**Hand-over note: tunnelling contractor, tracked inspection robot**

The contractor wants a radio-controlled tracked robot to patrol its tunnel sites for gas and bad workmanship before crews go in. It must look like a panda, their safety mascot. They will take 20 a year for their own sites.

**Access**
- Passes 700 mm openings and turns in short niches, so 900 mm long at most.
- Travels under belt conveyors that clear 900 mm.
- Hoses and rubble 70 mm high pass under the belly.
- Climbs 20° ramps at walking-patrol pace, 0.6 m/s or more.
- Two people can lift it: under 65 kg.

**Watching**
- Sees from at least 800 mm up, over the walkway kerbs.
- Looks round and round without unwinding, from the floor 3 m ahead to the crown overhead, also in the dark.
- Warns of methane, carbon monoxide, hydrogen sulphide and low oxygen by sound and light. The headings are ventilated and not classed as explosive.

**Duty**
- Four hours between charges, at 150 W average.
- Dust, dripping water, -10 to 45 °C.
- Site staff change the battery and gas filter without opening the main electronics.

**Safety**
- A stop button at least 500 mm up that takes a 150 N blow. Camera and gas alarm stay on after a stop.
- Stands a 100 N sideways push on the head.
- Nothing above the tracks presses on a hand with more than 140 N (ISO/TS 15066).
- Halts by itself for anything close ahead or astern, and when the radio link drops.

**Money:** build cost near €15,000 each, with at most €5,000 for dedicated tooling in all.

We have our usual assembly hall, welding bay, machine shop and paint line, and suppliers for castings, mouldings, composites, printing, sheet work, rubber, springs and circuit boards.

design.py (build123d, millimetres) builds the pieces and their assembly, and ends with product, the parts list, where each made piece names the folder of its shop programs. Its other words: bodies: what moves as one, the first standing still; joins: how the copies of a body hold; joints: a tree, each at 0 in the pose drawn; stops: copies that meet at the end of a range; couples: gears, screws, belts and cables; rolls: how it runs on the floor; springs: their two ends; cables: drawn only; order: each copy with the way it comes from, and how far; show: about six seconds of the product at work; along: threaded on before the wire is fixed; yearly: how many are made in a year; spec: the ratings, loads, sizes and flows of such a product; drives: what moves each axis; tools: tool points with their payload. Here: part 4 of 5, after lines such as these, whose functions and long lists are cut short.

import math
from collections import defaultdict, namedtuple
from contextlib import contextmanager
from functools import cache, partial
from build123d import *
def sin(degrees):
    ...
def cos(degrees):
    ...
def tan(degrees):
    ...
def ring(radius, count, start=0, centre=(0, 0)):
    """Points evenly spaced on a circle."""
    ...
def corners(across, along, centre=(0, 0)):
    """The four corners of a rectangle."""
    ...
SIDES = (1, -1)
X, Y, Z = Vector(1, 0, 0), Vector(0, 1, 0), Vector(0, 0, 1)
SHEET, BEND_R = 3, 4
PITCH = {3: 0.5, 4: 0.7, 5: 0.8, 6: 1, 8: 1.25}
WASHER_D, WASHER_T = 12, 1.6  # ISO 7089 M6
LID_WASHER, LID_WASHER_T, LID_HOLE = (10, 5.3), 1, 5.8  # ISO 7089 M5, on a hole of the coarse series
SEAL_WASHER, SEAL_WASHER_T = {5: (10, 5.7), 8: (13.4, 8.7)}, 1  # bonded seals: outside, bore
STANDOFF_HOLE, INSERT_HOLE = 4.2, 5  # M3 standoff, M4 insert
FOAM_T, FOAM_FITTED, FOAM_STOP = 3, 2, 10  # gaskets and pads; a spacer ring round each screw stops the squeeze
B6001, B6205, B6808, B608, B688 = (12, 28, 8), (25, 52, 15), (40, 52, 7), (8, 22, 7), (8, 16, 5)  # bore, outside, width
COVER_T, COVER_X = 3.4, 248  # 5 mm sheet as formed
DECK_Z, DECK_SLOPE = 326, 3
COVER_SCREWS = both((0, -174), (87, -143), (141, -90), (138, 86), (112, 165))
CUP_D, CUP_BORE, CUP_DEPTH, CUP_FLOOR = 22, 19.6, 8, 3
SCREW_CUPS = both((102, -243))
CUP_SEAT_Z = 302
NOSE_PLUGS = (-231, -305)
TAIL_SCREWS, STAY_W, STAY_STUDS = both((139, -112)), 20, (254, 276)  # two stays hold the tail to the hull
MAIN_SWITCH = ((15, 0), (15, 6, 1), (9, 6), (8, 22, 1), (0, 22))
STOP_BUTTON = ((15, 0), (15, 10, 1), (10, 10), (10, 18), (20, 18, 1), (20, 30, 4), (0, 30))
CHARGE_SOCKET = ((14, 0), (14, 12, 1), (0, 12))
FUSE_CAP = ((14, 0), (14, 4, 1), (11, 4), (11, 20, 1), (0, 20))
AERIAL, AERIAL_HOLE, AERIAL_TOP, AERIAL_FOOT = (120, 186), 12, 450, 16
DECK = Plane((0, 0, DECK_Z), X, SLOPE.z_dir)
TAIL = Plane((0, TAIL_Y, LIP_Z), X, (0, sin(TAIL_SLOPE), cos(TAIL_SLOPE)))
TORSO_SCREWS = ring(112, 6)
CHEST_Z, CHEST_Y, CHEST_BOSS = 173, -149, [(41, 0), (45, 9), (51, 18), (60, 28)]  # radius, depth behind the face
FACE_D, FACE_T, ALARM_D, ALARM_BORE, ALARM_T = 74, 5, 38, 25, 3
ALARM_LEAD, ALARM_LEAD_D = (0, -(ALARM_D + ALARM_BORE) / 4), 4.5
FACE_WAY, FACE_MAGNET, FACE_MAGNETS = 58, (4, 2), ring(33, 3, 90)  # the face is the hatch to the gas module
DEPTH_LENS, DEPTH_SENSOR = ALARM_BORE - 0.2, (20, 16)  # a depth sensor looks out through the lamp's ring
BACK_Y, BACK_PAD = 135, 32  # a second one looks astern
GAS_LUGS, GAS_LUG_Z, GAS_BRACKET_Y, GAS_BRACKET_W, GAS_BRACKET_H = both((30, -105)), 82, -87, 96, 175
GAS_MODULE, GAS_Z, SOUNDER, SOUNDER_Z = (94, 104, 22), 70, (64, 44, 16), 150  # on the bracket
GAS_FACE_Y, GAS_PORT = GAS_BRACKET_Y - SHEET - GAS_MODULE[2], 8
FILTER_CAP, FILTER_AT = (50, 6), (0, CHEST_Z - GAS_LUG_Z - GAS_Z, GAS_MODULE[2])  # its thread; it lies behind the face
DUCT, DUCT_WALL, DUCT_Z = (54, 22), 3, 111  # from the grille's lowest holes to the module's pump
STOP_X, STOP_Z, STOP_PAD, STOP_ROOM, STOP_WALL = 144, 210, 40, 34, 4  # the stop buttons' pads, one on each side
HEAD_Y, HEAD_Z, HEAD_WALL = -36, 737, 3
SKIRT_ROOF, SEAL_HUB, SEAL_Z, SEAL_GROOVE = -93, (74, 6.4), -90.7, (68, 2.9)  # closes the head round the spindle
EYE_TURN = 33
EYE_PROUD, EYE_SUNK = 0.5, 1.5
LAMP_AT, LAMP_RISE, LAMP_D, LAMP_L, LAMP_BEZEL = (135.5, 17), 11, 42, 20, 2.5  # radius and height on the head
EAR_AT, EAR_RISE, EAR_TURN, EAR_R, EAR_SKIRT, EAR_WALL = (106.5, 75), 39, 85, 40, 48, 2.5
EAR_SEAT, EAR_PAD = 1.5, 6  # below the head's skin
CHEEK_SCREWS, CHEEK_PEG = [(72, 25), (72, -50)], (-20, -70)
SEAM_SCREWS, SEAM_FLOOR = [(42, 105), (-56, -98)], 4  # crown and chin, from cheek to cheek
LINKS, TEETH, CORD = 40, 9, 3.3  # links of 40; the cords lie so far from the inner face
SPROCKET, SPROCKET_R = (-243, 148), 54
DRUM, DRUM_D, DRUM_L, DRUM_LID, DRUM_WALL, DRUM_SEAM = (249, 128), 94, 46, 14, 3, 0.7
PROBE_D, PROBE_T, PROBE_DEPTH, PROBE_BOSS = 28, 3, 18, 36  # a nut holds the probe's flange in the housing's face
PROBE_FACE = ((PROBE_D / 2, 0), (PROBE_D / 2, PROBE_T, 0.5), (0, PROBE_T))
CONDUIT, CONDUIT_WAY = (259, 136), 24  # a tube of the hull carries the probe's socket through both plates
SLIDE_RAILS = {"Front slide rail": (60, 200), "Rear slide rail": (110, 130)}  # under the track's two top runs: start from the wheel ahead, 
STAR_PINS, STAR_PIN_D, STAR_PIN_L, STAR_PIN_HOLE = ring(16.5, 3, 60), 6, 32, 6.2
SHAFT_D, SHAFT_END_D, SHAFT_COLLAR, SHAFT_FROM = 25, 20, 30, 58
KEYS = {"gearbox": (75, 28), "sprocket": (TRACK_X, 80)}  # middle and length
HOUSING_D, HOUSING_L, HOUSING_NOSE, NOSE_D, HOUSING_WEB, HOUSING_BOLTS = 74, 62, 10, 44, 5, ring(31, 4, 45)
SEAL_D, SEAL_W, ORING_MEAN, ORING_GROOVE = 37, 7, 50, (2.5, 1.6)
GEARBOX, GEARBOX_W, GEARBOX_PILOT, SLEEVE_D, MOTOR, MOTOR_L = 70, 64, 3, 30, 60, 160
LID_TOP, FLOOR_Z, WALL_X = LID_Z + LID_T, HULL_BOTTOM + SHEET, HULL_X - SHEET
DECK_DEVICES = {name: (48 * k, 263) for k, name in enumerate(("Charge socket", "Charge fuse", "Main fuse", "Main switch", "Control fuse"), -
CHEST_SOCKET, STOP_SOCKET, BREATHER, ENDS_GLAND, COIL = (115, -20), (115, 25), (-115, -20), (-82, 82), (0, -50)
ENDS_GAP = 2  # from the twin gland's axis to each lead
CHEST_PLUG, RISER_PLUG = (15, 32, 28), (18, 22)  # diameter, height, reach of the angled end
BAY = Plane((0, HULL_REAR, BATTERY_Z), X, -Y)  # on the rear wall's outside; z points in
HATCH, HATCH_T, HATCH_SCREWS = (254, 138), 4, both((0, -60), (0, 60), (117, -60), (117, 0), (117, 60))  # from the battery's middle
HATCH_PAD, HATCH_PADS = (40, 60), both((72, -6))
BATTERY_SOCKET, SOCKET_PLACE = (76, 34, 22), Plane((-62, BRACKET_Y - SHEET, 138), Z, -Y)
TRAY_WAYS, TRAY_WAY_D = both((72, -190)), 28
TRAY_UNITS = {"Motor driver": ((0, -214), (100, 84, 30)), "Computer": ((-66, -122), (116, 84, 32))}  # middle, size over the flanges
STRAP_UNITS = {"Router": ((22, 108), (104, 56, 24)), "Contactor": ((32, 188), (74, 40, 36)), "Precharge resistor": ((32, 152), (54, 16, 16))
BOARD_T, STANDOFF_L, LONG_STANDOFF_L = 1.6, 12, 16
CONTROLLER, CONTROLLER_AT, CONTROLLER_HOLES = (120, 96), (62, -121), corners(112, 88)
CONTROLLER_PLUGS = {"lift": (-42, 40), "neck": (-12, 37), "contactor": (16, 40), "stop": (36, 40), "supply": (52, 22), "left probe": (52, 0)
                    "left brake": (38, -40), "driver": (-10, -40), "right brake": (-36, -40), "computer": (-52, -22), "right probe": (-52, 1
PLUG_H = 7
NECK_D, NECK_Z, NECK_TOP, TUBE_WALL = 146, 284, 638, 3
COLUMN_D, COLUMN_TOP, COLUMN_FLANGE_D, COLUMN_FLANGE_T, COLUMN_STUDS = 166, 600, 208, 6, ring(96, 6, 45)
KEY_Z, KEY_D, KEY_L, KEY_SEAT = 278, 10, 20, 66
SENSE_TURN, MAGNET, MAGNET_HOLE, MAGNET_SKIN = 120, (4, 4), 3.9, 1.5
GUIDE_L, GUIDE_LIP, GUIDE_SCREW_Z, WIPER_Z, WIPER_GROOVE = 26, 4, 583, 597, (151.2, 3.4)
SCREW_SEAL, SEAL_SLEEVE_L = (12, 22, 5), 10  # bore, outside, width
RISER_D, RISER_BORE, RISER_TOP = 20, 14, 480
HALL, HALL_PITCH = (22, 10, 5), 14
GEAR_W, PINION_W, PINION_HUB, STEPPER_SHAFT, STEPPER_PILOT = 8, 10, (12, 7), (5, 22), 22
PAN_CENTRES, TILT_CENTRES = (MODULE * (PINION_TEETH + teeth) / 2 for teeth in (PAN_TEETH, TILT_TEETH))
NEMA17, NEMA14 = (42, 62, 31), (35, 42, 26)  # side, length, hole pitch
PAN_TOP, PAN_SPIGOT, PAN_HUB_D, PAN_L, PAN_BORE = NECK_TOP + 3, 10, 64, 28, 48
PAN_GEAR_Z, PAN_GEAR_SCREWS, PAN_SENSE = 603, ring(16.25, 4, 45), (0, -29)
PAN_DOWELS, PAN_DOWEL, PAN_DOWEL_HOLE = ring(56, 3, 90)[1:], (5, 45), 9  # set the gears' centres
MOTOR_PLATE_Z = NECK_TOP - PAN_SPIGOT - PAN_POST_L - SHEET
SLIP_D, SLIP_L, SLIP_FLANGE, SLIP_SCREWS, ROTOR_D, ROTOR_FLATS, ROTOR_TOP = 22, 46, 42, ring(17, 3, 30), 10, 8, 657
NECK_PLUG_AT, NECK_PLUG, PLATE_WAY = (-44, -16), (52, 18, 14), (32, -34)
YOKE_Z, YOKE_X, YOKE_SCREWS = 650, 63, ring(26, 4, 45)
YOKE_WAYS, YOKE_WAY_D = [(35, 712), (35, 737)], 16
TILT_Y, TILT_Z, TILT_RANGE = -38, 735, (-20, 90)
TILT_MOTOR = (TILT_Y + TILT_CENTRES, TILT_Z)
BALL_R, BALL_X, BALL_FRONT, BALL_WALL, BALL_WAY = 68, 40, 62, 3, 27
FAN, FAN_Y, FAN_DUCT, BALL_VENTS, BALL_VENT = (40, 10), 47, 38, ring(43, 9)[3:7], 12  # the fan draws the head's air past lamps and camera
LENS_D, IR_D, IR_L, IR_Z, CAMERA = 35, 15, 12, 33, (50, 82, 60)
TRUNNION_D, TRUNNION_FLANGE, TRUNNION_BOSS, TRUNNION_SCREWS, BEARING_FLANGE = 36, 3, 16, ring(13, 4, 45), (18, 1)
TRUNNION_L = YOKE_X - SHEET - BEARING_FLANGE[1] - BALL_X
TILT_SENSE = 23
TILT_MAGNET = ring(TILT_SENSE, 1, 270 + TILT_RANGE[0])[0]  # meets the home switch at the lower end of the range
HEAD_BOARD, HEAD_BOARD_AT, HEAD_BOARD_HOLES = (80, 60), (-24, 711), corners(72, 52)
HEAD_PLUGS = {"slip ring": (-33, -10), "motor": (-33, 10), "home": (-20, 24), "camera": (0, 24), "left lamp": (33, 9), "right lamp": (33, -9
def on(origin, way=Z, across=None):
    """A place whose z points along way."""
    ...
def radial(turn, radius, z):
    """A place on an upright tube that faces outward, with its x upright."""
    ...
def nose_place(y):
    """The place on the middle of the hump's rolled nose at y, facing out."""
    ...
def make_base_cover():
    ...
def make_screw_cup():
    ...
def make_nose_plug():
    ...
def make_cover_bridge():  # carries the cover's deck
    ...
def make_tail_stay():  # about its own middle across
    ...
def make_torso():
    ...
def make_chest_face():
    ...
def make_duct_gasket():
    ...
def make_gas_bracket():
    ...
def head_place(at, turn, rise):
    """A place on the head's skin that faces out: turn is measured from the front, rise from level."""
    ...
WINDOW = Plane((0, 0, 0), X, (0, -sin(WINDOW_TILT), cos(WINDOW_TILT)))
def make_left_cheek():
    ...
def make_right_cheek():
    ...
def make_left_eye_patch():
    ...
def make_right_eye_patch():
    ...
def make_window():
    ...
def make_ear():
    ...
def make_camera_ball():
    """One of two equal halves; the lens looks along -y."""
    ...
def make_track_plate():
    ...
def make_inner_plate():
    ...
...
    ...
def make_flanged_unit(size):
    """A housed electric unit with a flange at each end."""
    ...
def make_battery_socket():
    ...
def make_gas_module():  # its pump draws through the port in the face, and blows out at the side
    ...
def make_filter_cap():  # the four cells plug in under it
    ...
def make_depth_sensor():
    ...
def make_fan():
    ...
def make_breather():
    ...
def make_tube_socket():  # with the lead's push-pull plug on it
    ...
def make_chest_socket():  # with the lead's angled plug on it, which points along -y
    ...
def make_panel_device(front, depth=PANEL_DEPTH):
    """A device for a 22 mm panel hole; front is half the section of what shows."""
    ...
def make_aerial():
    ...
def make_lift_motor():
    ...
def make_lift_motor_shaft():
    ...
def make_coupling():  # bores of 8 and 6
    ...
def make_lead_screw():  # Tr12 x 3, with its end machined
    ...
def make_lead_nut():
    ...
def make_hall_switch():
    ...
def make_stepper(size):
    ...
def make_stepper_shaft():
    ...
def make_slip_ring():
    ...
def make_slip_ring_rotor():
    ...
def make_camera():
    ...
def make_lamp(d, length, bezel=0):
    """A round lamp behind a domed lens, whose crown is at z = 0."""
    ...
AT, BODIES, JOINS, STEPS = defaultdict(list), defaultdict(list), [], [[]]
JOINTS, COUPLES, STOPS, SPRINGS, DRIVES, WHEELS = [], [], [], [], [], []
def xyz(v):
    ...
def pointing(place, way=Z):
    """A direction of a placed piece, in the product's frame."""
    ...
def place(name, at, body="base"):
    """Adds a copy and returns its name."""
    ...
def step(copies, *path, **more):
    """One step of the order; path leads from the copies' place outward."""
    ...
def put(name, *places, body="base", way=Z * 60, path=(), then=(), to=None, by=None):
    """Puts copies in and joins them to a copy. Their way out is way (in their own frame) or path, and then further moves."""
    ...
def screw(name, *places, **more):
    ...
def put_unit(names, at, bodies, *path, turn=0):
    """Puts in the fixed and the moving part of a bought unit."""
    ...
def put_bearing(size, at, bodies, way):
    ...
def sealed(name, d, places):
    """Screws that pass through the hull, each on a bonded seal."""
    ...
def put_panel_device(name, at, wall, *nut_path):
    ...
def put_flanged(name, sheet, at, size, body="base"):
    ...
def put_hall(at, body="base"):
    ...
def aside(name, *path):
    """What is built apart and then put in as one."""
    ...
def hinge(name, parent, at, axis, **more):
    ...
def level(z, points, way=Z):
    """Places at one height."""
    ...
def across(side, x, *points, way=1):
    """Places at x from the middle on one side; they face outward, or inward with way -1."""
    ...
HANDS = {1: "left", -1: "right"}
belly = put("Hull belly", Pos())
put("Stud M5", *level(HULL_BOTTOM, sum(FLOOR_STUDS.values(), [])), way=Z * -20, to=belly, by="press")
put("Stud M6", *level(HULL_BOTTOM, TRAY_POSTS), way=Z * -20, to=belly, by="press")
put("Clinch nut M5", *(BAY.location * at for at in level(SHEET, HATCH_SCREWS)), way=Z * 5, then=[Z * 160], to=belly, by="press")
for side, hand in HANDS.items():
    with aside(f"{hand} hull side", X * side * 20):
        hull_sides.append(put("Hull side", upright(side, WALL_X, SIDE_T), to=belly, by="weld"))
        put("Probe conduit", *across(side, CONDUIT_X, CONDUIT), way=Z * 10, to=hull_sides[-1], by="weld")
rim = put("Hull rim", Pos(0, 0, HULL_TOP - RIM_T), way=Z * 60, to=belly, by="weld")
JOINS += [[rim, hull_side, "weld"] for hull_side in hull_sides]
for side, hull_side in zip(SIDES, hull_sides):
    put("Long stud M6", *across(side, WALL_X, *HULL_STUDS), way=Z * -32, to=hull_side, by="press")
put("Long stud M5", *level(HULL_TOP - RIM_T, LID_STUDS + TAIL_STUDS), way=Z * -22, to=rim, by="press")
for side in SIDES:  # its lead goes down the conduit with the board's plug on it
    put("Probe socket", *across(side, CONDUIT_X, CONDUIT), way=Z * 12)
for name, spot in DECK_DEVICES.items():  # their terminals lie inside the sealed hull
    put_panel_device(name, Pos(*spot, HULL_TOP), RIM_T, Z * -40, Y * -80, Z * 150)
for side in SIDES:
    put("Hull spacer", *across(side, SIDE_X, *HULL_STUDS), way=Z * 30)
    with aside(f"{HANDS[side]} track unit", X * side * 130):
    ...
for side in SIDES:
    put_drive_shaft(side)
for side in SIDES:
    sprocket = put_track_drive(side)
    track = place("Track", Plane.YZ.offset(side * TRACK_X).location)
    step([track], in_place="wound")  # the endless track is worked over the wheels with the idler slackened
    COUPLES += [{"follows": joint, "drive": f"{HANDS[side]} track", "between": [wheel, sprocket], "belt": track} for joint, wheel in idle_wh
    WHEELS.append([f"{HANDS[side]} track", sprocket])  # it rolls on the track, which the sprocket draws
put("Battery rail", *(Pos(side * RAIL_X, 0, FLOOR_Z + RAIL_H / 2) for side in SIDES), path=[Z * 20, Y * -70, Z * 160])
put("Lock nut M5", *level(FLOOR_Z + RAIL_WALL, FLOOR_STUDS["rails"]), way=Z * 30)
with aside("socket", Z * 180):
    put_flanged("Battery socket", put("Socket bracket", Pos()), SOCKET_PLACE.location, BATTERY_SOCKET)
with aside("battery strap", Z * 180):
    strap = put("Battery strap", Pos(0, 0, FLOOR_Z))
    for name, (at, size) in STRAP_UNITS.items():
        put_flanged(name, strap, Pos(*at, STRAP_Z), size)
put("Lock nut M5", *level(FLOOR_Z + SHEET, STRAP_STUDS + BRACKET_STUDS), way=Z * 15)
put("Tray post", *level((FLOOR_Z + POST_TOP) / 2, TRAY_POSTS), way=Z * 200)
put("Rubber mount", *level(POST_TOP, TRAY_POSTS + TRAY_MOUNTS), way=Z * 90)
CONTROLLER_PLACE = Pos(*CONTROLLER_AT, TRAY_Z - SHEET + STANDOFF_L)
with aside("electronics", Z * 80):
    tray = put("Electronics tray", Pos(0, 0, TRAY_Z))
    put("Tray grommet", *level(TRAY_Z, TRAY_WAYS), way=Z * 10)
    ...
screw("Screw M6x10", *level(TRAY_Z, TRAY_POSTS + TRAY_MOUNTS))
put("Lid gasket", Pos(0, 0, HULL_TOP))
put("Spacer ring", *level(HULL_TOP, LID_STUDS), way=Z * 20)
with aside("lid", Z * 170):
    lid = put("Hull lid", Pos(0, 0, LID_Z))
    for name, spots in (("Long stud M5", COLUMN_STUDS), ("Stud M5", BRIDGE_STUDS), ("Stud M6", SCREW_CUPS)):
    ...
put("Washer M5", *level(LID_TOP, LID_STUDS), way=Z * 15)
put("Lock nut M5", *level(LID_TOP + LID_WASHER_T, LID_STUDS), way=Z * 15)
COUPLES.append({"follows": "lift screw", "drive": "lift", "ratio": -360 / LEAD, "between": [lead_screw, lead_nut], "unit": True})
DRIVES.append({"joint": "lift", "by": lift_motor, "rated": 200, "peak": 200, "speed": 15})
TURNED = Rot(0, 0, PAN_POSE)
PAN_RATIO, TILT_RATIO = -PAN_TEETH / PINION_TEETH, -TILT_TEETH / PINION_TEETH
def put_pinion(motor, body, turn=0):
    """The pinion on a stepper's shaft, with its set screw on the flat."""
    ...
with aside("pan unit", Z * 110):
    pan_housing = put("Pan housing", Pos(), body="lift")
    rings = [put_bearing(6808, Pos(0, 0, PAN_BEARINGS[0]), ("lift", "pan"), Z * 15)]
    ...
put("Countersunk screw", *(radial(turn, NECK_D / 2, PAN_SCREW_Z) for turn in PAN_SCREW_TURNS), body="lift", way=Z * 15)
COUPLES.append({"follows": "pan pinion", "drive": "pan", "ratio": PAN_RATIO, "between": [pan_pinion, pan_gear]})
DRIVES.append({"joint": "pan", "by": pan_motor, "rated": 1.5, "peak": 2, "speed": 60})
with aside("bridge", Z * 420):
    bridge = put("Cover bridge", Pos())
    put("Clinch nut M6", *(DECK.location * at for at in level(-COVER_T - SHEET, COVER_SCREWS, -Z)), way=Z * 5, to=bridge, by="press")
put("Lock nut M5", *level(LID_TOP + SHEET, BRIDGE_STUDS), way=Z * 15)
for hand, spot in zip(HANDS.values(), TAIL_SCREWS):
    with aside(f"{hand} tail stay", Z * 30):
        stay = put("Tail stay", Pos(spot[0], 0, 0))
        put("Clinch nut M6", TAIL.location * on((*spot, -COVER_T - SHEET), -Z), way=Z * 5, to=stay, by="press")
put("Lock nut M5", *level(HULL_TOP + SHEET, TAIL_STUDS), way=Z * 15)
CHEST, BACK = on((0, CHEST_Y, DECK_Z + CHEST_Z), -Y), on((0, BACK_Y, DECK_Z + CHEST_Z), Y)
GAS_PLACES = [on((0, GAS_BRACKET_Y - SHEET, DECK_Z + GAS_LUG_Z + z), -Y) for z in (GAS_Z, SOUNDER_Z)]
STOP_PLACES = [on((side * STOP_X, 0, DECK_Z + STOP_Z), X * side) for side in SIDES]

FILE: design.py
with aside("body", Z * 520):
    cover = put("Base cover", Pos())
    put("Screw cup", *level(CUP_SEAT_Z, SCREW_CUPS), way=Z * 20, to=cover, by="glue")
    put("Nose plug", *(nose_place(y) * Pos(0, 0, -CUP_FLOOR - CUP_DEPTH) for y in NOSE_PLUGS), way=Z * 20, to=cover, by="glue")
    with aside("torso", DECK.z_dir * 30):
        torso, lugs = put("Torso", Pos(0, 0, DECK_Z)), level(DECK_Z + GAS_LUG_Z, GAS_LUGS, -Z)
        put("Insert", *lugs, *(DECK.location * at for at in level(0, TORSO_SCREWS, -Z)), way=Z * 110, to=torso, by="press")  # melted in, as in the ears
        for side, at in zip(SIDES, STOP_PLACES):
            put_panel_device("Stop button", at, STOP_WALL, X * side * -50, Z * -320)
        with aside("gas unit", Y * 70, Z * -270):
            bracket = put("Gas bracket", Pos(0, GAS_BRACKET_Y, DECK_Z + GAS_LUG_Z))
            for name, at, size in zip(("Gas module", "Sounder"), GAS_PLACES, (GAS_MODULE, SOUNDER)):
                put_flanged(name, bracket, at, size)
            put("Duct gasket", on((0, GAS_FACE_Y, DECK_Z + DUCT_Z), -Y), way=Z * 10, to="Gas module-1", by="glue")
        screw("Screw M4x10", *(at * Pos(0, 0, SHEET) for at in lugs))
        put("Depth sensor", BACK, way=Z * 20, to=torso, by="glue")
        catches = put("Face magnet", *(CHEST * at for at in level(-FACE_T, FACE_MAGNETS, -Z)), way=Z * -10, to=torso, by="glue")
    screw("Screw M4x10", *(DECK.location * at for at in level(-COVER_T, TORSO_SCREWS, -Z)))
deck_screws = [DECK.location * at for at in level(0, COVER_SCREWS)] + level(CUP_SEAT_Z + CUP_FLOOR, SCREW_CUPS) + [TAIL.location * at for at in level(0, TAIL_SCREWS)]
put("Washer M6", *deck_screws, way=Z * 15)
screw("Screw M6x12", *(at * Pos(0, 0, WASHER_T) for at in deck_screws))
put("Filter cap", GAS_PLACES[0] * Pos(FILTER_AT))
with aside("chest hatch", Y * -30):  # a suction cup draws it out; one pair of magnets is turned round, so that it goes back upright
    face = put("Chest face", CHEST)
    put("Alarm lamp", CHEST, way=Z * 10, to=face, by="glue")
    put("Depth sensor", CHEST, way=Z * 20, to=face, by="glue")
    magnets = put("Face magnet", *(CHEST * at for at in level(-FACE_T, FACE_MAGNETS)), way=Z * -10, to=face, by="glue")
JOINS += [[magnet, catch, "magnet"] for magnet, catch in zip(magnets, catches)]

# ---------------------------------------------------------------- The head
TILT = TURNED * Pos(0, TILT_Y, TILT_Z)
HEAD_PLACE = TURNED * Pos(0, HEAD_Y, HEAD_Z)
TILT_MOTOR_PLACE = TURNED * on((YOKE_X, *TILT_MOTOR), -X)
HEAD_BOARD_PLACE = TURNED * on((SHEET - YOKE_X - LONG_STANDOFF_L, *HEAD_BOARD_AT), -X, -Y)
LEFT = pointing(TURNED, X)


def put_yoke(side, ways):
    yoke = put(f"{HANDS[side].title()} yoke", TURNED, body="pan")
    put("Yoke grommet", *(TURNED * at for at in across(side, YOKE_X, *ways)), body="pan", way=Z * 10)
    put("Clinch nut M4", *(HEAD_PLACE * at for at in across(side, YOKE_X - SHEET, *CHEEK_SCREWS, way=-1)), body="pan", way=Z * 5, to=yoke, by="press")
    outer, _ = put_bearing("F688", TILT * on(X * side * (BALL_X + TRUNNION_L), X * side), ("pan", "tilt"), Z * -10)
    JOINS.append([outer, yoke, "glue"])  # retaining compound: the sheet is too thin for a press fit
    return yoke


put("Spindle O-ring", Pos(0, 0, HEAD_Z + SEAL_Z), body="pan", way=Z * 20)
with aside("left yoke", Z * 20):
    put_yoke(1, YOKE_WAYS[1:])
    tilt_motor = put_unit(("Tilt motor", "Tilt motor shaft"), TILT_MOTOR_PLACE, ("pan", "tilt pinion"), LEFT * 30, turn=-90)
    screw("Screw M3x6", *(TILT_MOTOR_PLACE * Pos(x, y, SHEET) for x, y in corners(NEMA14[2], NEMA14[2])), body="pan")
    tilt_pinion = put_pinion(TILT_MOTOR_PLACE, "tilt pinion", -90)
    put_hall(TILT * on((YOKE_X - SHEET, 0, -TILT_SENSE), -X), "pan")
with aside("right yoke", Z * 20):
    yoke = put_yoke(-1, YOKE_WAYS)
    put("Long standoff", *(HEAD_BOARD_PLACE * Pos(x, y, -LONG_STANDOFF_L) for x, y in HEAD_BOARD_HOLES), body="pan", way=Z * -20, to=yoke, by="press")
put("Rotor driver", TURNED * Pos(0, 0, YOKE_Z + SHEET), body="pan", way=Z * 20)
screw("Screw M4x12", *(TURNED * at for at in level(YOKE_Z + 2 * SHEET, YOKE_SCREWS)), body="pan")
with aside("camera", pointing(TURNED, Y * -110)):
    camera = put("Camera", TILT, body="tilt")
    half = put("Camera ball", TILT, body="tilt", way=X * 50)
    put("Infrared lamp", *(TILT * on((0, -BALL_FRONT + 2, end * IR_Z), -Y) for end in SIDES), body="tilt", way=X * -20, to=half, by="glue")
    put("Fan", TILT * on(Y * FAN_Y, Y), body="tilt", way=X * -40)
    put("Camera ball", TILT * Rot(0, 180, 0), body="tilt", way=X * 50)
    put("Trunnion", *(TILT * at for side in SIDES for at in across(side, BALL_X, (0, 0))), body="tilt", way=Z * 10)
    with aside("tilt gear", LEFT * 20):
        at = TILT * on(X * (BALL_X + TRUNNION_FLANGE), X)
        tilt_gear = put("Tilt gear", at, body="tilt")
        put("Magnet", at * Pos(*TILT_MAGNET, GEAR_W - MAGNET_SKIN - MAGNET[1]), body="tilt", way=Z * -15, to=tilt_gear, by="press")
    screw("Screw M3x30", *(TILT * at for at in across(1, BALL_X + TRUNNION_FLANGE + GEAR_W, *TRUNNION_SCREWS)), body="tilt")
    screw("Screw M3x25", *(TILT * at for at in across(-1, BALL_X + TRUNNION_FLANGE, *TRUNNION_SCREWS)), body="tilt")
put("Shoulder screw", *(TILT * at for side in SIDES for at in across(side, BALL_X + TRUNNION_L + B688[2], (0, 0))), body="tilt", way=Z * 25)
put("Head board", HEAD_BOARD_PLACE, body="pan", way=Z * 20)
screw("Screw M3x8", *(HEAD_BOARD_PLACE * Pos(x, y, BOARD_T) for x, y in HEAD_BOARD_HOLES), body="pan")
EYE_LAMPS = {side: HEAD_PLACE * head_place(LAMP_AT, side * EYE_TURN, LAMP_RISE) for side in SIDES}
for side, hand in HANDS.items():  # seam and window grooves get a bead of non-setting sealant
    with aside(f"{hand} cheek", LEFT * side * 120):
        cheek, ear = put(f"{hand.title()} cheek", HEAD_PLACE, body="pan"), HEAD_PLACE * head_place(EAR_AT, side * EAR_TURN, EAR_RISE)
        put(f"{hand.title()} eye patch", HEAD_PLACE, body="pan", path=[pointing(HEAD_PLACE * Rot(0, 0, side * EYE_TURN), Y * -10)], to=cheek, by="glue")
        put("Eye lamp", EYE_LAMPS[side] * Pos(0, 0, EYE_PROUD), body="pan", way=Z * 30, to=cheek, by="glue")
        with aside(f"{hand} ear", pointing(ear) * 20):
            shell = put("Ear", ear, body="pan")
            put("Insert", ear * on(Z * -EAR_SEAT, -Z), body="pan", way=Z * 20, to=shell, by="press")
        screw("Screw M4x12", ear * on(Z * -EAR_PAD, -Z), body="pan")
        if side < 0:
            put("Insert", *(HEAD_PLACE * at for at in across(1, 0, *SEAM_SCREWS)), body="pan", way=Z * 20, to=cheek, by="press")
    screw("Screw M4x10", *(HEAD_PLACE * at for at in across(side, YOKE_X + 4, *CHEEK_SCREWS)), body="pan")
    if side > 0:
        put("Window", HEAD_PLACE * WINDOW.location, body="pan", way=X * -80)
put("Screw M4x12", *(HEAD_PLACE * at for at in across(1, SEAM_FLOOR, *SEAM_SCREWS)), body="pan", way=Z * 90)
hinge("tilt", "pan", TILT.position, -LEFT, range=list(TILT_RANGE))
hinge("tilt pinion", "pan", TILT_MOTOR_PLACE.position, -LEFT)
COUPLES.append({"follows": "tilt pinion", "drive": "tilt", "ratio": TILT_RATIO, "between": [tilt_pinion, tilt_gear]})
DRIVES.append({"joint": "tilt", "by": tilt_motor, "rated": 0.6, "peak": 0.8, "speed": 40})

# ---------------------------------------------------------------- Last the battery slides in from behind, and plugs itself in
step([place("Battery", BAY.location), *(place("Battery pole", at) for at in POLE_PLACES)], Y * 350)
HATCH_PLACE = BAY.location * Pos(0, 0, -FOAM_FITTED)
with aside("hatch", Y * 100):
    hatch = put("Battery hatch", HATCH_PLACE)
    put("Hatch gasket", HATCH_PLACE, way=Z * 10, to=hatch, by="glue")
    put("Battery pad", *(HATCH_PLACE * Pos(*spot) for spot in HATCH_PADS), way=Z * 10, to=hatch, by="glue")
    put("Spacer ring", *(HATCH_PLACE * Pos(*spot) for spot in HATCH_SCREWS), way=Z * 10)
sealed("Button screw M5x12", 5, [HATCH_PLACE * at for at in level(-HATCH_T, HATCH_SCREWS, -Z)])


# ================================================================ Cables
CABLES = []


def cable(d, *route, finish="black rubber", frame=Pos()):
    """Straight runs between the points of route, with bends of 3.3 d; a body's name among them holds for the points after it."""
    body, points, bodies = "base", [], []
    for item in route:
        if isinstance(item, str):
            body = item
        else:
            points.append((frame * Pos(item)).position)
            bodies.append(body)
    ways = [(b - a).normalized() for a, b in zip(points, points[1:])]
    through = [(bodies[0], points[0], ways[0])]
    for body, point, before, after in zip(bodies[1:], points[1:], ways, ways[1:]):
        lead = 3.3 * d * tan(before.get_angle(after) / 2)
        through += [(body, point - before * lead, before), (body, point + after * lead, after)] if lead > 0.1 else []
    through.append((bodies[-1], points[-1], ways[-1]))
    CABLES.append({"d": d, "finish": finish, "through": [[body, xyz(point), xyz(way)] for body, point, way in through]})


def plug(name, z, aside=0):
    """Out of a plug of the controller and up to a height."""
    at = (CONTROLLER_PLACE * Pos(*CONTROLLER_PLUGS[name], BOARD_T + PLUG_H)).position + Y * aside
    return at, (at.X, at.Y, z)


def head_plug(name, x):
    """Out of a plug of the head board and out to x, before the head is turned."""
    at = (TURNED.inverse() * HEAD_BOARD_PLACE * Pos(*HEAD_PLUGS[name], BOARD_T + PLUG_H)).position
    return at, (x, at.Y, at.Z)


def deck(name, way, z=220):
    """The side of a device under the hull's rear deck."""
    return Vector(*DECK_DEVICES[name], z) + way * 10


def socket(pole, z, y=37):
    """The face of the battery socket's plus (1) or minus (-1) terminal."""
    return Vector(SOCKET_PLACE.origin.X - pole * BATTERY_SOCKET[1] / 2, y, z)


def body_lead(d, at, way, *route):
    """From a socket on the lid, whose plug points along way * y, in a loop that lets the body rise until a hand reaches the plug, and up into the torso."""
    z = LID_TOP + CHEST_PLUG[1] - 8
    cable(d, (at[0], at[1] + way * CHEST_PLUG[2], z), (at[0], way * 165, z), (10, way * 165, z), (10, way * 120, 285), (64, way * 66, 285), (64, way * 66, 380), *route)


RED = "red plastic"
LEADS = ((0.8, RED), (-0.8, "black rubber"))
LOOP_Z = 104  # the lid's leads hang down to here, between the tray and the battery
cable(5, socket(1, 150), (-98, 37, 150), (-98, 37, 218), (-98, 232, 218), (0, 232, 218), deck("Main fuse", -Y, 218), finish=RED)  # battery socket to main fuse
cable(5, deck("Main fuse", X), deck("Main switch", -X), finish=RED)
cable(5, deck("Main switch", -Y), deck("Main switch", -Y) - Y * 45, finish=RED)  # on to the contactor
cable(5, (6, 188, 236), (-42, 188, 236), (-42, -45, 236), (-4, -75, 223), (-4, -172, 223), finish=RED)  # contactor to motor driver
cable(5, socket(-1, 150), (-25, 37, 150), (-25, 37, 215), (-50, 5, 215), (-50, -45, 215), (-12, -75, 215), (-12, -172, 215))  # battery minus to motor driver
cable(2.5, deck("Main switch", X), deck("Control fuse", -X), finish=RED)
cable(2.5, *plug("supply", 239, -2), (102, -60, 239), (96, 100, 232), (96, 220, 220), deck("Control fuse", -Y), finish=RED)  # control fuse to controller
cable(2.5, *plug("supply", 230, 2), (104, -60, 230), (104, 40, 230), (104, 40, 126), socket(-1, 126, 40))  # battery minus to controller
cable(2.5, deck("Main fuse", -X), deck("Charge fuse", X), finish=RED)
cable(2.5, deck("Charge fuse", -X), deck("Charge socket", X), finish=RED)
cable(2.5, deck("Charge socket", -Y, 228), (-96, 240, 228), (-34, 240, 228), (-34, 42, 228), (-34, 42, 136), socket(-1, 136, 42))  # the charging socket's minus
for x in (22, 42):  # precharge resistor across the contactor
    cable(2, (x, 160, 218), (x, 168, 218), finish=RED)
cable(5, *plug("stop", 239), (90, -5, 239), (90, -5, LOOP_Z), (*STOP_SOCKET, LOOP_Z), (*STOP_SOCKET, LID_TOP - 8))
body_lead(5, STOP_SOCKET, 1, (STOP_X - 27, 0, 440), (STOP_X - 27, 0, DECK_Z + STOP_Z - 10))  # on to the left stop button
cable(3, *plug("contactor", 232), (80, 188, 232), (58, 188, 232))  # contactor's coil and its check contact
cable(3, *plug("driver", 229), (56, -235, 228), (39, -235, 228))  # CAN and enable to the motor driver
cable(3, *plug("computer", 229), (-19, -143, 229))  # supply, CAN and video to the computer
cable(4, (-60, -80, 228), (-60, 100, 224), (-19, 100, 224))  # computer to router
cable(3, (63, 110, 222), (AERIAL[0], 110, 222), (AERIAL[0], 110, LOOP_Z), (*AERIAL, LOOP_Z), (*AERIAL, LID_TOP + SEAL_WASHER_T - 12))  # router to aerial
cable(3, *plug("lift", 232), (36, -28, 232), (36, -28, LOOP_Z), (16.6, -12.9, LOOP_Z))  # lift motor and its encoder
for (x, y), (side, hand), over in zip(TRAY_WAYS, HANDS.items(), (230, 238)):
    cable(8, (side * 39, y, 224), (x, y, 224), (x, y, SPROCKET[1] + MOTOR / 2))  # a drive motor's phases, Hall sensors and encoder
    cable(2.5, *plug(f"{hand} brake", over), (x + side * 6, y + 6, over), (x + side * 6, y + 6, SPROCKET[1] + MOTOR / 2))
    start = plug(f"{hand} probe", over - 1)
    cable(3, *start, (side * 135, start[0].Y, over - 1), (side * 135, 200, CONDUIT[1]), (side * 135, *CONDUIT), (side * (CONDUIT_X - 8), *CONDUIT))
    slack = [(17, 1, 8), (17, -21, 8), (20, -21, -21), (24, 22, -21), (27, 22, 22), (27, 0, 22), (27, 0, 10)]  # from the foot of the side housing
    cable(3, *((side * (CONDUIT_X + x), DRUM[0] + y, DRUM[1] + z) for x, y, z in slack))  # the probe's own lead lies in a turn, so that the housing can be held aside
for z, gap, lane in zip(HALL_Z, (ENDS_GAP, -ENDS_GAP), (241, 244)):  # the lift's end switches
    x, y = ENDS_GLAND[0], ENDS_GLAND[1] + gap
    switch = lambda up, turn=SENSE_TURN, out=HALL[2] / 2: radial(turn, COLUMN_D / 2 + out, up).position
    last = [switch(300), switch(z + HALL[0] / 2)] if z == KEY_Z else [switch(305, 135, 9), switch(z - 70, 135, 9), switch(z - 30), switch(z - HALL[0] / 2)]
    loop = [(x + gap, -30, lane), (x + gap, -30, LOOP_Z), (x + gap, 10, LOOP_Z), (x + gap, 10, 232 - gap)]
    cable(2.5, *plug("ends", lane, gap), (-60, -66 + gap, lane), *loop, (x, y, 232 - gap), (x, y, 300 if z == KEY_Z else 290), *last)
cable(2.5, *plug("chest", 235), (126, -120, 235), (126, -40, 235), (126, -40, LOOP_Z), (*CHEST_SOCKET, LOOP_Z), (*CHEST_SOCKET, LID_TOP - 8))
body_lead(4, CHEST_SOCKET, -1, (64, -100, 430), (64, -100, 463), (36, -100, 463))  # on to the gas module
cable(3, (-10, -98, 530), (-10, -98, 536))  # gas module to sounder
SENSOR_Z, LAMP_LEAD_Z = CHEST.position.Z, CHEST.position.Z + ALARM_LEAD[1]
for x, finish in LEADS:  # gas module to alarm lamp; the chest face's leads lie in loops, and plug into the module
    cable(1.2, (-24, GAS_FACE_Y, 456 - x), (-24, -120, 456 - x), (28 + x, -120, 456 - x), (28 + x, -126, LAMP_LEAD_Z + x), (0, -126, LAMP_LEAD_Z + x), (0, CHEST_Y + ALARM_T, LAMP_LEAD_Z + x), finish=finish)
cable(2.5, (-30, GAS_FACE_Y, 465), (-30, -122, 465), (-30, -122, 528), (30, -122, 528), (30, -124, SENSOR_Z), (0, -124, SENSOR_Z), (0, CHEST_Y + DEPTH_SENSOR[1], SENSOR_Z))  # gas module to the depth sensors
cable(2.5, (-36, -102, 510), (-64, -102, 510), (-100, -50, 510), (-100, 50, 510), (-50, 102, SENSOR_Z), (0, 102, SENSOR_Z), (0, BACK_Y - DEPTH_SENSOR[1], SENSOR_Z))

# The riser socket's cores come down the riser before their plug's housing goes on. The spiral lead above it is plugged at both ends, lies round the screw guard, and stretches to four times its length.
neck = (CONTROLLER_PLACE * Pos(CONTROLLER_PLUGS["neck"][0], CONTROLLER[1] / 2 - 2, BOARD_T + 4)).position
cable(5, neck, (neck.X, 20, neck.Z), (neck.X, 20, LOOP_Z), (70, -28, LOOP_Z), (70, -28, 212), (*COIL, 212), (*COIL, RISER_TOP - 8))
SPIRAL_R, SPIRAL_TURNS, SPIRAL_Z, SPIRAL_PITCH = 17, 11, 496, 5.6
spiral = [["base", xyz((*ring(RISER_PLUG[0] / 2, 1, 70, COIL)[0], SPIRAL_Z)), xyz((cos(70), sin(70), 0))]]
for k in [*range(4 * SPIRAL_TURNS + 2), 4 * SPIRAL_TURNS + 1.5]:
    turn = 90 * k
    spot = ring(SPIRAL_R, 1, turn)[0]
    spiral.append(["base" if k < 2 * SPIRAL_TURNS else "lift", xyz((*spot, SPIRAL_Z + SPIRAL_PITCH * k / 4)), xyz((-sin(turn), cos(turn), 0.05))])
CABLES.append({"d": 5.5, "finish": "black rubber", "through": [*spiral, ["lift", [NECK_PLUG_AT[0], -25, MOTOR_PLATE_Z - NECK_PLUG[2]], [0, 0, 1]]]})
cable(3, "lift", (-48, -5, 576), (-48, -5, 562), (-48, PAN_CENTRES, 562), (-21, PAN_CENTRES, 562))  # neck plug to pan motor
cable(3.5, "lift", (-35, -5, 579), (0, 0, 574.5), (0, 0, MOTOR_PLATE_Z - 2.5))  # neck plug to slip ring
cable(2, "lift", (-35, -26, 582), (*PLATE_WAY, 582), (*PLATE_WAY, 596), (HALL[0] / 2, PAN_SENSE[1], 596))  # neck plug to the pan's home switch

head_cable = partial(cable, frame=TURNED)
(way_y, low), (_, high) = YOKE_WAYS
head_cable(3.5, "pan", *head_plug("slip ring", -99), (-99, way_y - 2, low - 2), (-40, way_y - 2, low - 2), (-40, way_y - 2, 671), (0, 0, 671), (0, 0, ROTOR_TOP))
head_cable(3, "pan", *head_plug("motor", -97), (-97, way_y + 1, high + 2), (80, way_y + 1, high + 2), (80, TILT_MOTOR[0] + NEMA14[0] / 2, high + 2))
head_cable(2, "pan", *head_plug("home", -95), (-95, way_y, high - 2), (36, way_y, high - 2), (57.5, 20, TILT_Z - TILT_SENSE), (57.5, TILT_Y + HALL[0] / 2, TILT_Z - TILT_SENSE))
head_cable(3, "pan", *head_plug("camera", -105), (-105, way_y + 2, low + 2), (-48, way_y + 2, low + 2), (-51, way_y + 2, 680), (-51, -25, 680), "tilt", (-51, TILT_Y + BALL_WAY, TILT_Z), (-CAMERA[0] / 2, TILT_Y + BALL_WAY, TILT_Z))
for side, hand in HANDS.items():
    behind = [(TURNED.inverse() * EYE_LAMPS[side] * Pos(0, 0, EYE_PROUD - LAMP_L - z)).position for z in (18, 0)]
    under = [(-96, -85, 720), (-70, -85, 660), (70, -85, 660), (70, -95, 735)] if side > 0 else [(-96, -100, 702)]
    head_cable(2.5, "pan", *head_plug(f"{hand} lamp", -96), *under, *behind)
    for x, finish in LEADS:  # camera to infrared lamp
        head_cable(1.2, "tilt", (x, TILT_Y - 48, TILT_Z + side * 36), (x, TILT_Y - 25, TILT_Z + side * 36), (x, TILT_Y - 25, TILT_Z + side * CAMERA[2] / 2), finish=finish)
for x, finish in LEADS:  # camera to fan
    head_cable(1.2, "tilt", (x, TILT_Y + CAMERA[1] / 2, TILT_Z), (x, TILT_Y + FAN_Y, TILT_Z), finish=finish)
stop_way = [(STOP_X - 27, 10), (STOP_X - 27, 50), (60, 103)]  # left stop button to the right one, behind the column
cable(5, *((x, y, DECK_Z + STOP_Z) for x, y in stop_way), *((-x, y, DECK_Z + STOP_Z) for x, y in stop_way[::-1]))

if __name__ == "__main__":
    assembly = Compound(children=[
        *[at * make_base_cover() for at in AT["Base cover"]],  # Base cover
        *[at * make_screw_cup() for at in AT["Screw cup"]],  # Screw cup
        *[at * make_nose_plug() for at in AT["Nose plug"]],  # Nose plug
        *[at * make_cover_bridge() for at in AT["Cover bridge"]],  # Cover bridge
        *[at * make_tail_stay() for at in AT["Tail stay"]],  # Tail stay
        *[at * make_torso() for at in AT["Torso"]],  # Torso
        *[at * make_chest_face() for at in AT["Chest face"]],  # Chest face
        *[at * make_gas_bracket() for at in AT["Gas bracket"]],  # Gas bracket
        *[at * make_duct_gasket() for at in AT["Duct gasket"]],  # Duct gasket
        *[at * make_left_cheek() for at in AT["Left cheek"]],  # Left cheek
        *[at * make_right_cheek() for at in AT["Right cheek"]],  # Right cheek
        *[at * make_left_eye_patch() for at in AT["Left eye patch"]],  # Left eye patch
        *[at * make_right_eye_patch() for at in AT["Right eye patch"]],  # Right eye patch
        *[at * make_ear() for at in AT["Ear"]],  # Ear
        *[at * make_window() for at in AT["Window"]],  # Window

        *[at * make_camera_ball() for at in AT["Camera ball"]],  # Camera ball
        *[at * make_track_plate() for at in AT["Track plate"]],  # Track plate
        *[at * make_inner_plate() for at in AT["Inner plate"]],  # Inner plate
        *[at * make_front_slide_rail() for at in AT["Front slide rail"]],  # Front slide rail
        *[at * make_rear_slide_rail() for at in AT["Rear slide rail"]],  # Rear slide rail
        *[at * make_plate_pin() for at in AT["Plate pin"]],  # Plate pin
        *[at * make_road_axle() for at in AT["Road axle"]],  # Road axle
        *[at * make_idler_axle() for at in AT["Idler axle"]],  # Idler axle
        *[at * make_roller_axle() for at in AT["Roller axle"]],  # Roller axle
        *[at * make_front_axle() for at in AT["Front axle"]],  # Front axle
        *[at * make_hull_spacer() for at in AT["Hull spacer"]],  # Hull spacer
        *[at * make_axle_spacer() for at in AT["Axle spacer"]],  # Axle spacer
        *[at * make_idler_spacer() for at in AT["Idler spacer"]],  # Idler spacer
        *[at * make_roller_spacer() for at in AT["Roller spacer"]],  # Roller spacer
        *[at * make_idler_collar() for at in AT["Idler collar"]],  # Idler collar
        *[at * make_droop_stop() for at in AT["Droop stop"]],  # Droop stop
        *[at * make_road_wheel() for at in AT["Road wheel"]],  # Road wheel
        *[at * make_spoked_roller() for at in AT["Spoked roller"]],  # Spoked roller
        *[at * make_swing_arm() for at in AT["Swing arm"]],  # Swing arm
        *[at * make_arm_bush() for at in AT["Arm bush"]],  # Arm bush
        *[at * make_roller_arm() for at in AT["Roller arm"]],  # Roller arm
        *[at * make_roller_bush() for at in AT["Roller bush"]],  # Roller bush
        *[at * make_spring_seat() for at in AT["Spring seat"]],  # Spring seat
        *[at * make_spring() for at in AT["Spring"]],  # Spring
        *[at * make_roller_spring() for at in AT["Roller spring"]],  # Roller spring
        *[at * make_spring_beam() for at in AT["Spring beam"]],  # Spring beam
        *[at * make_tension_bar() for at in AT["Tension bar"]],  # Tension bar
        *[at * make_side_housing() for at in AT["Side housing"]],  # Side housing
        *[at * make_spoked_wheel() for at in AT["Spoked wheel"]],  # Spoked wheel
        *[at * make_sprocket_star() for at in AT["Sprocket star"]],  # Sprocket star
        *[at * make_drive_shaft() for at in AT["Drive shaft"]],  # Drive shaft
        *[at * make_bearing_housing() for at in AT["Bearing housing"]],  # Bearing housing
        *[at * make_end_washer() for at in AT["End washer"]],  # End washer
        *[at * make_slinger() for at in AT["Slinger"]],  # Slinger
        *[at * make_hull_belly() for at in AT["Hull belly"]],  # Hull belly
        *[at * make_hull_side() for at in AT["Hull side"]],  # Hull side
        *[at * make_probe_conduit() for at in AT["Probe conduit"]],  # Probe conduit
        *[at * make_hull_rim() for at in AT["Hull rim"]],  # Hull rim
        *[at * make_lid_gasket() for at in AT["Lid gasket"]],  # Lid gasket
        *[at * make_hull_lid() for at in AT["Hull lid"]],  # Hull lid
        *[at * make_battery_hatch() for at in AT["Battery hatch"]],  # Battery hatch
        *[at * make_hatch_gasket() for at in AT["Hatch gasket"]],  # Hatch gasket
        *[at * make_battery_pad() for at in AT["Battery pad"]],  # Battery pad
        *[at * make_battery_strap() for at in AT["Battery strap"]],  # Battery strap
        *[at * make_battery_rail() for at in AT["Battery rail"]],  # Battery rail
        *[at * make_socket_bracket() for at in AT["Socket bracket"]],  # Socket bracket
        *[at * make_tray_post() for at in AT["Tray post"]],  # Tray post
        *[at * make_cover_post() for at in AT["Cover post"]],  # Cover post
        *[at * make_electronics_tray() for at in AT["Electronics tray"]],  # Electronics tray
        *[at * make_controller_board() for at in AT["Controller board"]],  # Controller board
        *[at * make_head_board() for at in AT["Head board"]],  # Head board
        *[at * make_column() for at in AT["Column"]],  # Column
        *[at * make_cable_riser() for at in AT["Cable riser"]],  # Cable riser
        *[at * make_column_flange() for at in AT["Column flange"]],  # Column flange
        *[at * make_neck_tube() for at in AT["Neck tube"]],  # Neck tube
        *[at * make_carriage() for at in AT["Carriage"]],  # Carriage
        *[at * make_guide_band() for at in AT["Guide band"]],  # Guide band
        *[at * make_screw_guard() for at in AT["Screw guard"]],  # Screw guard
        *[at * make_lift_key() for at in AT["Lift key"]],  # Lift key
        *[at * make_guide_ring() for at in AT["Guide ring"]],  # Guide ring
        *[at * make_thrust_housing() for at in AT["Thrust housing"]],  # Thrust housing
        *[at * make_pan_housing() for at in AT["Pan housing"]],  # Pan housing
        *[at * make_pan_spindle() for at in AT["Pan spindle"]],  # Pan spindle
        *[at * make_pan_gear() for at in AT["Pan gear"]],  # Pan gear
        *[at * make_tilt_gear() for at in AT["Tilt gear"]],  # Tilt gear
        *[at * make_pinion() for at in AT["Pinion"]],  # Pinion
        *[at * make_motor_plate() for at in AT["Motor plate"]],  # Motor plate
        *[at * make_left_yoke() for at in AT["Left yoke"]],  # Left yoke
        *[at * make_right_yoke() for at in AT["Right yoke"]],  # Right yoke
        *[at * make_rotor_driver() for at in AT["Rotor driver"]],  # Rotor driver
        *[at * make_trunnion() for at in AT["Trunnion"]],  # Trunnion
        *[at * make_track() for at in AT["Track"]],  # Track
        *[at * make_gearmotor() for at in AT["Gearmotor"]],  # Gearmotor
        *[at * make_gearmotor_output() for at in AT["Gearmotor output"]],  # Gearmotor output
        *[at * make_battery() for at in AT["Battery"]],  # Battery
        *[at * make_flanged_unit(TRAY_UNITS["Motor driver"][1]) for at in AT["Motor driver"]],  # Motor driver
        *[at * make_flanged_unit(TRAY_UNITS["Computer"][1]) for at in AT["Computer"]],  # Computer
        *[at * make_flanged_unit(STRAP_UNITS["Router"][1]) for at in AT["Router"]],  # Router
        *[at * make_flanged_unit(STRAP_UNITS["Contactor"][1]) for at in AT["Contactor"]],  # Contactor
        *[at * make_flanged_unit(STRAP_UNITS["Precharge resistor"][1]) for at in AT["Precharge resistor"]],  # Precharge resistor
        *[at * make_panel_device(FUSE_CAP) for at in AT["Control fuse"]],  # Control fuse
        *[at * make_battery_pole() for at in AT["Battery pole"]],  # Battery pole
        *[at * make_battery_socket() for at in AT["Battery socket"]],  # Battery socket
        *[at * make_socket_terminal() for at in AT["Socket terminal"]],  # Socket terminal
        *[at * make_chest_socket() for at in AT["Chest socket"]],  # Chest socket
        *[at * make_chest_socket() for at in AT["Stop socket"]],  # Stop socket
        *[at * make_tube_socket() for at in AT["Riser socket"]],  # Riser socket
        *[at * make_tube_socket() for at in AT["Probe socket"]],  # Probe socket
        *[at * make_breather() for at in AT["Breather"]],  # Breather
        *[at * make_fan() for at in AT["Fan"]],  # Fan
        *[at * make_panel_device(FUSE_CAP) for at in AT["Main fuse"]],  # Main fuse
        *[at * make_panel_device(FUSE_CAP) for at in AT["Charge fuse"]],  # Charge fuse
        *[at * make_gas_module() for at in AT["Gas module"]],  # Gas module
        *[at * make_filter_cap() for at in AT["Filter cap"]],  # Filter cap
        *[at * make_flanged_unit(SOUNDER) for at in AT["Sounder"]],  # Sounder
        *[at * make_flanged_unit(NECK_PLUG) for at in AT["Neck plug"]],  # Neck plug
        *[at * make_panel_device(MAIN_SWITCH) for at in AT["Main switch"]],  # Main switch
        *[at * make_panel_device(STOP_BUTTON) for at in AT["Stop button"]],  # Stop button
        *[at * make_panel_device(CHARGE_SOCKET) for at in AT["Charge socket"]],  # Charge socket
        *[at * make_depth_sensor() for at in AT["Depth sensor"]],  # Depth sensor
        *[at * make_nut(22, 27, 6) for at in AT["Panel nut"]],  # Panel nut
        *[at * make_aerial() for at in AT["Aerial"]],  # Aerial
        *[at * make_panel_device(PROBE_FACE, PROBE_DEPTH) for at in AT["Range probe"]],  # Range probe
        *[at * make_sleeve(ALARM_D, ALARM_BORE, -ALARM_T, 0) for at in AT["Alarm lamp"]],  # Alarm lamp
        *[at * make_lamp(LAMP_D, LAMP_L, LAMP_BEZEL) for at in AT["Eye lamp"]],  # Eye lamp
        *[at * make_lamp(IR_D, IR_L) for at in AT["Infrared lamp"]],  # Infrared lamp
        *[at * make_camera() for at in AT["Camera"]],  # Camera
        *[at * make_lift_motor() for at in AT["Lift motor"]],  # Lift motor
        *[at * make_lift_motor_shaft() for at in AT["Lift motor shaft"]],  # Lift motor shaft
        *[at * make_coupling() for at in AT["Coupling"]],  # Coupling
        *[at * make_lead_screw() for at in AT["Lead screw"]],  # Lead screw
        *[at * make_lead_nut() for at in AT["Lead nut"]],  # Lead nut
        *[at * make_bearing_nut() for at in AT["Bearing nut"]],  # Bearing nut
        *[at * make_hall_switch() for at in AT["Hall switch"]],  # Hall switch
        *[at * make_sleeve(MAGNET[0], 0, 0, MAGNET[1]) for at in AT["Magnet"]],  # Magnet
        *[at * make_sleeve(FACE_MAGNET[0], 0, 0, FACE_MAGNET[1]) for at in AT["Face magnet"]],  # Face magnet
        *[at * make_stepper(NEMA17) for at in AT["Pan motor"]],  # Pan motor
        *[at * make_stepper_shaft() for at in AT["Pan motor shaft"]],  # Pan motor shaft
        *[at * make_stepper(NEMA14) for at in AT["Tilt motor"]],  # Tilt motor
        *[at * make_stepper_shaft() for at in AT["Tilt motor shaft"]],  # Tilt motor shaft
        *[at * make_slip_ring() for at in AT["Slip ring"]],  # Slip ring
        *[at * make_slip_ring_rotor() for at in AT["Slip ring rotor"]],  # Slip ring rotor
        *[at * make_inner_ring(B6001) for at in AT["Bearing 6001 inner"]],  # Bearing 6001 inner
        *[at * make_outer_ring(B6001) for at in AT["Bearing 6001 outer"]],  # Bearing 6001 outer
        *[at * make_inner_ring(B6205) for at in AT["Bearing 6205 inner"]],  # Bearing 6205 inner
        *[at * make_outer_ring(B6205) for at in AT["Bearing 6205 outer"]],  # Bearing 6205 outer
        *[at * make_inner_ring(B608) for at in AT["Bearing 608 inner"]],  # Bearing 608 inner
        *[at * make_outer_ring(B608) for at in AT["Bearing 608 outer"]],  # Bearing 608 outer
        *[at * make_inner_ring(B6808, 0.48) for at in AT["Bearing 6808 inner"]],  # Bearing 6808 inner
        *[at * make_outer_ring(B6808, 0.48) for at in AT["Bearing 6808 outer"]],  # Bearing 6808 outer
        *[at * make_inner_ring(B688, 0.66) for at in AT["Bearing F688 inner"]],  # Bearing F688 inner
        *[at * make_outer_ring(B688, 0.66, BEARING_FLANGE) for at in AT["Bearing F688 outer"]],  # Bearing F688 outer
        *[at * make_sleeve(SEAL_D, SHAFT_D, 0, SEAL_W) for at in AT["Shaft seal"]],  # Shaft seal
        *[at * make_sleeve(SCREW_SEAL[1], SCREW_SEAL[0], 0, SCREW_SEAL[2]) for at in AT["Screw seal"]],  # Screw seal
        *[at * make_sleeve(SCREW_SEAL[0], B608[0], 0, SEAL_SLEEVE_L) for at in AT["Seal sleeve"]],  # Seal sleeve
        *[at * make_o_ring(ORING_MEAN - 2, 2) for at in AT["Housing O-ring"]],  # Housing O-ring
        *[at * make_o_ring(PAN_HUB_D, 2.5) for at in AT["Spindle O-ring"]],  # Spindle O-ring
        *[at * make_sleeve(WIPER_GROOVE[0], NECK_D - 0.4, -1.6, 1.6) for at in AT["Wiper"]],  # Wiper
        *[at * make_key(KEYS["gearbox"][1]) for at in AT["Gearbox key"]],  # Gearbox key
        *[at * make_key(KEYS["sprocket"][1]) for at in AT["Sprocket key"]],  # Sprocket key
        *[at * make_sleeve(STAR_PIN_D, 0, 0, STAR_PIN_L) for at in AT["Dowel"]],  # Dowel
        *[at * make_sleeve(PAN_DOWEL[0], 0, 0, PAN_DOWEL[1]) for at in AT["Long dowel"]],  # Long dowel
        *[at * make_buffer() for at in AT["Buffer"]],  # Buffer
        *[at * make_grommet(TRAY_WAY_D) for at in AT["Tray grommet"]],  # Tray grommet
        *[at * make_grommet(YOKE_WAY_D) for at in AT["Yoke grommet"]],  # Yoke grommet
        *[at * make_rubber_mount() for at in AT["Rubber mount"]],  # Rubber mount
        *[at * make_hex_spacer() for at in AT["Hex spacer"]],  # Hex spacer
        *[at * make_twin_gland() for at in AT["Twin gland"]],  # Twin gland
        *[at * make_nut(12, 15, 3) for at in AT["Gland nut M12"]],  # Gland nut M12
        *[at * make_nut(16, 19, 3) for at in AT["Gland nut M16"]],  # Gland nut M16
        *[at * make_shoulder_screw(8) for at in AT["Shoulder screw"]],  # Shoulder screw
        *[at * make_shoulder_screw(6) for at in AT["Nut screw"]],  # Nut screw
        *[at * make_jack_bolt() for at in AT["Jack bolt"]],  # Jack bolt
        *[at * make_sunk_screw() for at in AT["Countersunk screw"]],  # Countersunk screw
        *[at * make_set_screw(3, 4) for at in AT["Set screw M3"]],  # Set screw M3
        *[at * make_set_screw(4, 6) for at in AT["Set screw M4"]],  # Set screw M4
        *[at * make_nut(6, 10, 5.2) for at in AT["Nut M6"]],  # Nut M6
        *[at * make_nut(8, 13, 4) for at in AT["Thin nut M8"]],  # Thin nut M8
        *[at * make_nut(4, 7, 3.2, 1.8) for at in AT["Lock nut M4"]],  # Lock nut M4
        *[at * make_nut(5, 8, 4.7, 1.5) for at in AT["Lock nut M5"]],  # Lock nut M5
        *[at * make_nut(6, 10, 5.2, 1.8) for at in AT["Lock nut M6"]],  # Lock nut M6
        *[at * make_sleeve(*LID_WASHER, 0, LID_WASHER_T) for at in AT["Washer M5"]],  # Washer M5
        *[at * make_sleeve(WASHER_D, 6.4, 0, WASHER_T) for at in AT["Washer M6"]],  # Washer M6
        *[at * make_sleeve(INSERT_HOLE, 4, -8, 0) for at in AT["Insert"]],  # Insert
        *[at * make_sleeve(STANDOFF_HOLE, 3, 0, STANDOFF_L) for at in AT["Standoff"]],  # Standoff
        *[at * make_sleeve(STANDOFF_HOLE, 3, 0, LONG_STANDOFF_L) for at in AT["Long standoff"]],  # Long standoff
        *[at * make_clinch_nut(4) for at in AT["Clinch nut M4"]],  # Clinch nut M4
        *[at * make_clinch_nut(5) for at in AT["Clinch nut M5"]],  # Clinch nut M5
        *[at * make_clinch_nut(6) for at in AT["Clinch nut M6"]],  # Clinch nut M6
        *[at * make_sleeve(*SEAL_WASHER[5], 0, SEAL_WASHER_T) for at in AT["Bonded seal M5"]],  # Bonded seal M5
        *[at * make_sleeve(*SEAL_WASHER[8], 0, SEAL_WASHER_T) for at in AT["Bonded seal M8"]],  # Bonded seal M8
        *[at * make_sleeve(FOAM_STOP, 5.3, 0, FOAM_FITTED) for at in AT["Spacer ring"]],  # Spacer ring
        *[at * make_sleeve(4, 0, 0, 12) for at in AT["Stud M4"]],  # Stud M4
        *[at * make_sleeve(5, 0, 0, 15) for at in AT["Stud M5"]],  # Stud M5
        *[at * make_sleeve(5, 0, 0, 20) for at in AT["Long stud M5"]],  # Long stud M5
        *[at * make_sleeve(6, 0, 0, 15) for at in AT["Stud M6"]],  # Stud M6
        *[at * make_sleeve(6, 0, 0, 30) for at in AT["Long stud M6"]],  # Long stud M6
        *[at * make_cap_screw(3, 6) for at in AT["Screw M3x6"]],  # Screw M3x6
        *[at * make_cap_screw(3, 8) for at in AT["Screw M3x8"]],  # Screw M3x8
        *[at * make_cap_screw(3, 10) for at in AT["Screw M3x10"]],  # Screw M3x10
        *[at * make_cap_screw(3, 12) for at in AT["Screw M3x12"]],  # Screw M3x12
        *[at * make_cap_screw(3, 25) for at in AT["Screw M3x25"]],  # Screw M3x25
        *[at * make_cap_screw(3, 30) for at in AT["Screw M3x30"]],  # Screw M3x30
        *[at * make_cap_screw(4, 10) for at in AT["Screw M4x10"]],  # Screw M4x10
        *[at * make_cap_screw(4, 12) for at in AT["Screw M4x12"]],  # Screw M4x12
        *[at * make_cap_screw(4, 45) for at in AT["Screw M4x45"]],  # Screw M4x45
        *[at * make_cap_screw(5, 30) for at in AT["Screw M5x30"]],  # Screw M5x30
        *[at * make_cap_screw(5, 80) for at in AT["Screw M5x80"]],  # Screw M5x80
        *[at * make_cap_screw(6, 10) for at in AT["Screw M6x10"]],  # Screw M6x10
        *[at * make_cap_screw(6, 12) for at in AT["Screw M6x12"]],  # Screw M6x12
        *[at * make_cap_screw(8, 20) for at in AT["Screw M8x20"]],  # Screw M8x20
        *[at * make_button_screw(3, 8) for at in AT["Button screw M3x8"]],  # Button screw M3x8
        *[at * make_button_screw(4, 12) for at in AT["Button screw M4x12"]],  # Button screw M4x12
        *[at * make_button_screw(5, 10) for at in AT["Button screw M5x10"]],  # Button screw M5x10
        *[at * make_button_screw(5, 12) for at in AT["Button screw M5x12"]],  # Button screw M5x12
        *[at * make_button_screw(5, 16) for at in AT["Button screw M5x16"]],  # Button screw M5x16
        *[at * make_button_screw(6, 12) for at in AT["Button screw M6x12"]],  # Button screw M6x12
        *[at * make_button_screw(6, 16) for at in AT["Button screw M6x16"]],  # Button screw M6x16
        *[at * make_button_screw(6, 35) for at in AT["Button screw M6x35"]],  # Button screw M6x35
    ])

# Made pieces by material and finish
MADE = {
    ("ABS", "white paint"): ["Base cover"],
    ("ABS", "white plastic"): ["Screw cup", "Nose plug"],
    ("acetal (POM)", "black plastic"): ["Droop stop", "Road wheel", *SLIDE_RAILS, "Arm bush", "Roller bush", "Spring seat", "Guide ring", "Tilt gear"],
    ("acetal (POM)", "white plastic"): ["Guide band", "Pan gear"],
    ("acrylic", "black plastic"): ["Chest face"],
    ("aluminium 5052-H32", "dark grey paint"): ["Hull belly", "Hull side", "Hull rim", "Battery hatch", "Inner plate", "Swing arm", "Spring beam"],
    ("aluminium 5052-H32", "aluminium"): ["Cover bridge", "Tail stay", "Gas bracket", "Hull lid", "Battery strap", "Socket bracket", "Electronics tray", "Column flange", "Motor plate"],
    ("aluminium 5052-H32", "white paint"): ["Track plate", "Roller arm"],
    ("aluminium 5052-H32", "black paint"): ["Left yoke", "Right yoke", "Rotor driver"],
    ("aluminium 6061-T6", "aluminium"): ["Hull spacer", "Axle spacer", "Idler spacer", "Roller spacer", "Spoked roller", "Tension bar", "Spoked wheel", "Bearing housing", "Battery rail", "Tray post", "Cover post",
                                         "Column", "Cable riser", "Carriage", "Screw guard", "Thrust housing", "Pan housing", "Pan spindle", "Trunnion"],
    ("aluminium 6061-T6", "black anodised aluminium"): ["Sprocket star"],
    ("aluminium 6061-T6", "white paint"): ["Neck tube"],
    ("aluminium 6061-T6", "dark grey paint"): ["Probe conduit"],
    ("brass C360", "brass"): ["Lift key", "Pinion"],
    ("foam", "black rubber"): ["Lid gasket", "Hatch gasket", "Battery pad", "Duct gasket"],
    ("FR4", "green plastic"): ["Controller board", "Head board"],
    ("PA12", "white paint"): ["Torso", "Left cheek", "Right cheek", "Side housing"],
    ("PA12", "black paint"): ["Left eye patch", "Right eye patch", "Ear", "Camera ball"],
    ("PC", "clear"): ["Window"],
    ("stainless steel 303", "stainless steel"): ["Plate pin", "Road axle", "Idler axle", "Roller axle", "Front axle", "Idler collar", "End washer", "Slinger"],
    ("stainless steel 420", "stainless steel"): ["Drive shaft"],
    ("stainless steel 304", "stainless steel"): ["Spring", "Roller spring"],
}


def thread(d, start, end, male=False, pitch=None):
    return {"male": male, "d": d, "pitch": pitch or PITCH[d], "from": xyz(start), "to": xyz(end)}


def bought(name, material, finish, grams, *threads):
    return {"bought": name, "material": material, "finish": finish, "grams": grams, **({"threads": list(threads)} if threads else {})}


def pair(fixed, moving, name, finish, grams, *threads):
    """The two parts of a bought unit that moves."""
    return {fixed: bought(name, "steel", finish, grams[0], *threads), moving: bought(name, "steel", "steel", grams[1])}


PANEL_THREAD, SOCKET_THREAD = thread(22, Z * 0, Z * -14, True, 1.5), thread(16, Z * 0, Z * -8, True, 1.5)
LEAD_SCREW = "lead screw Tr12x3 with flanged bronze nut"
PACK, PACK_SOCKET = "LiFePO4 battery 25.6 V 30 Ah with 50 A protection board, thermistor and sunk blind-mate contacts", "floating blind-mate connector 50 A"
BOUGHT = {
    "Track": bought(f"rubber track 100 x 40 x {LINKS} links, aramid cords", "rubber", "black rubber", 3020),
    **pair("Gearmotor", "Gearmotor output", "brushless motor 24 V 250 W 3000 rpm with encoder, brake and 25:1 hollow-shaft gearbox", "black paint", (3100, 200),
           *(thread(5, (x, y, side * GEARBOX_W / 2), (x, y, side * (GEARBOX_W / 2 - 15))) for x, y in HOUSING_BOLTS for side in SIDES),
           *(thread(6, Y * side * GEARBOX / 2, Y * side * (GEARBOX / 2 - 13)) for side in SIDES)),
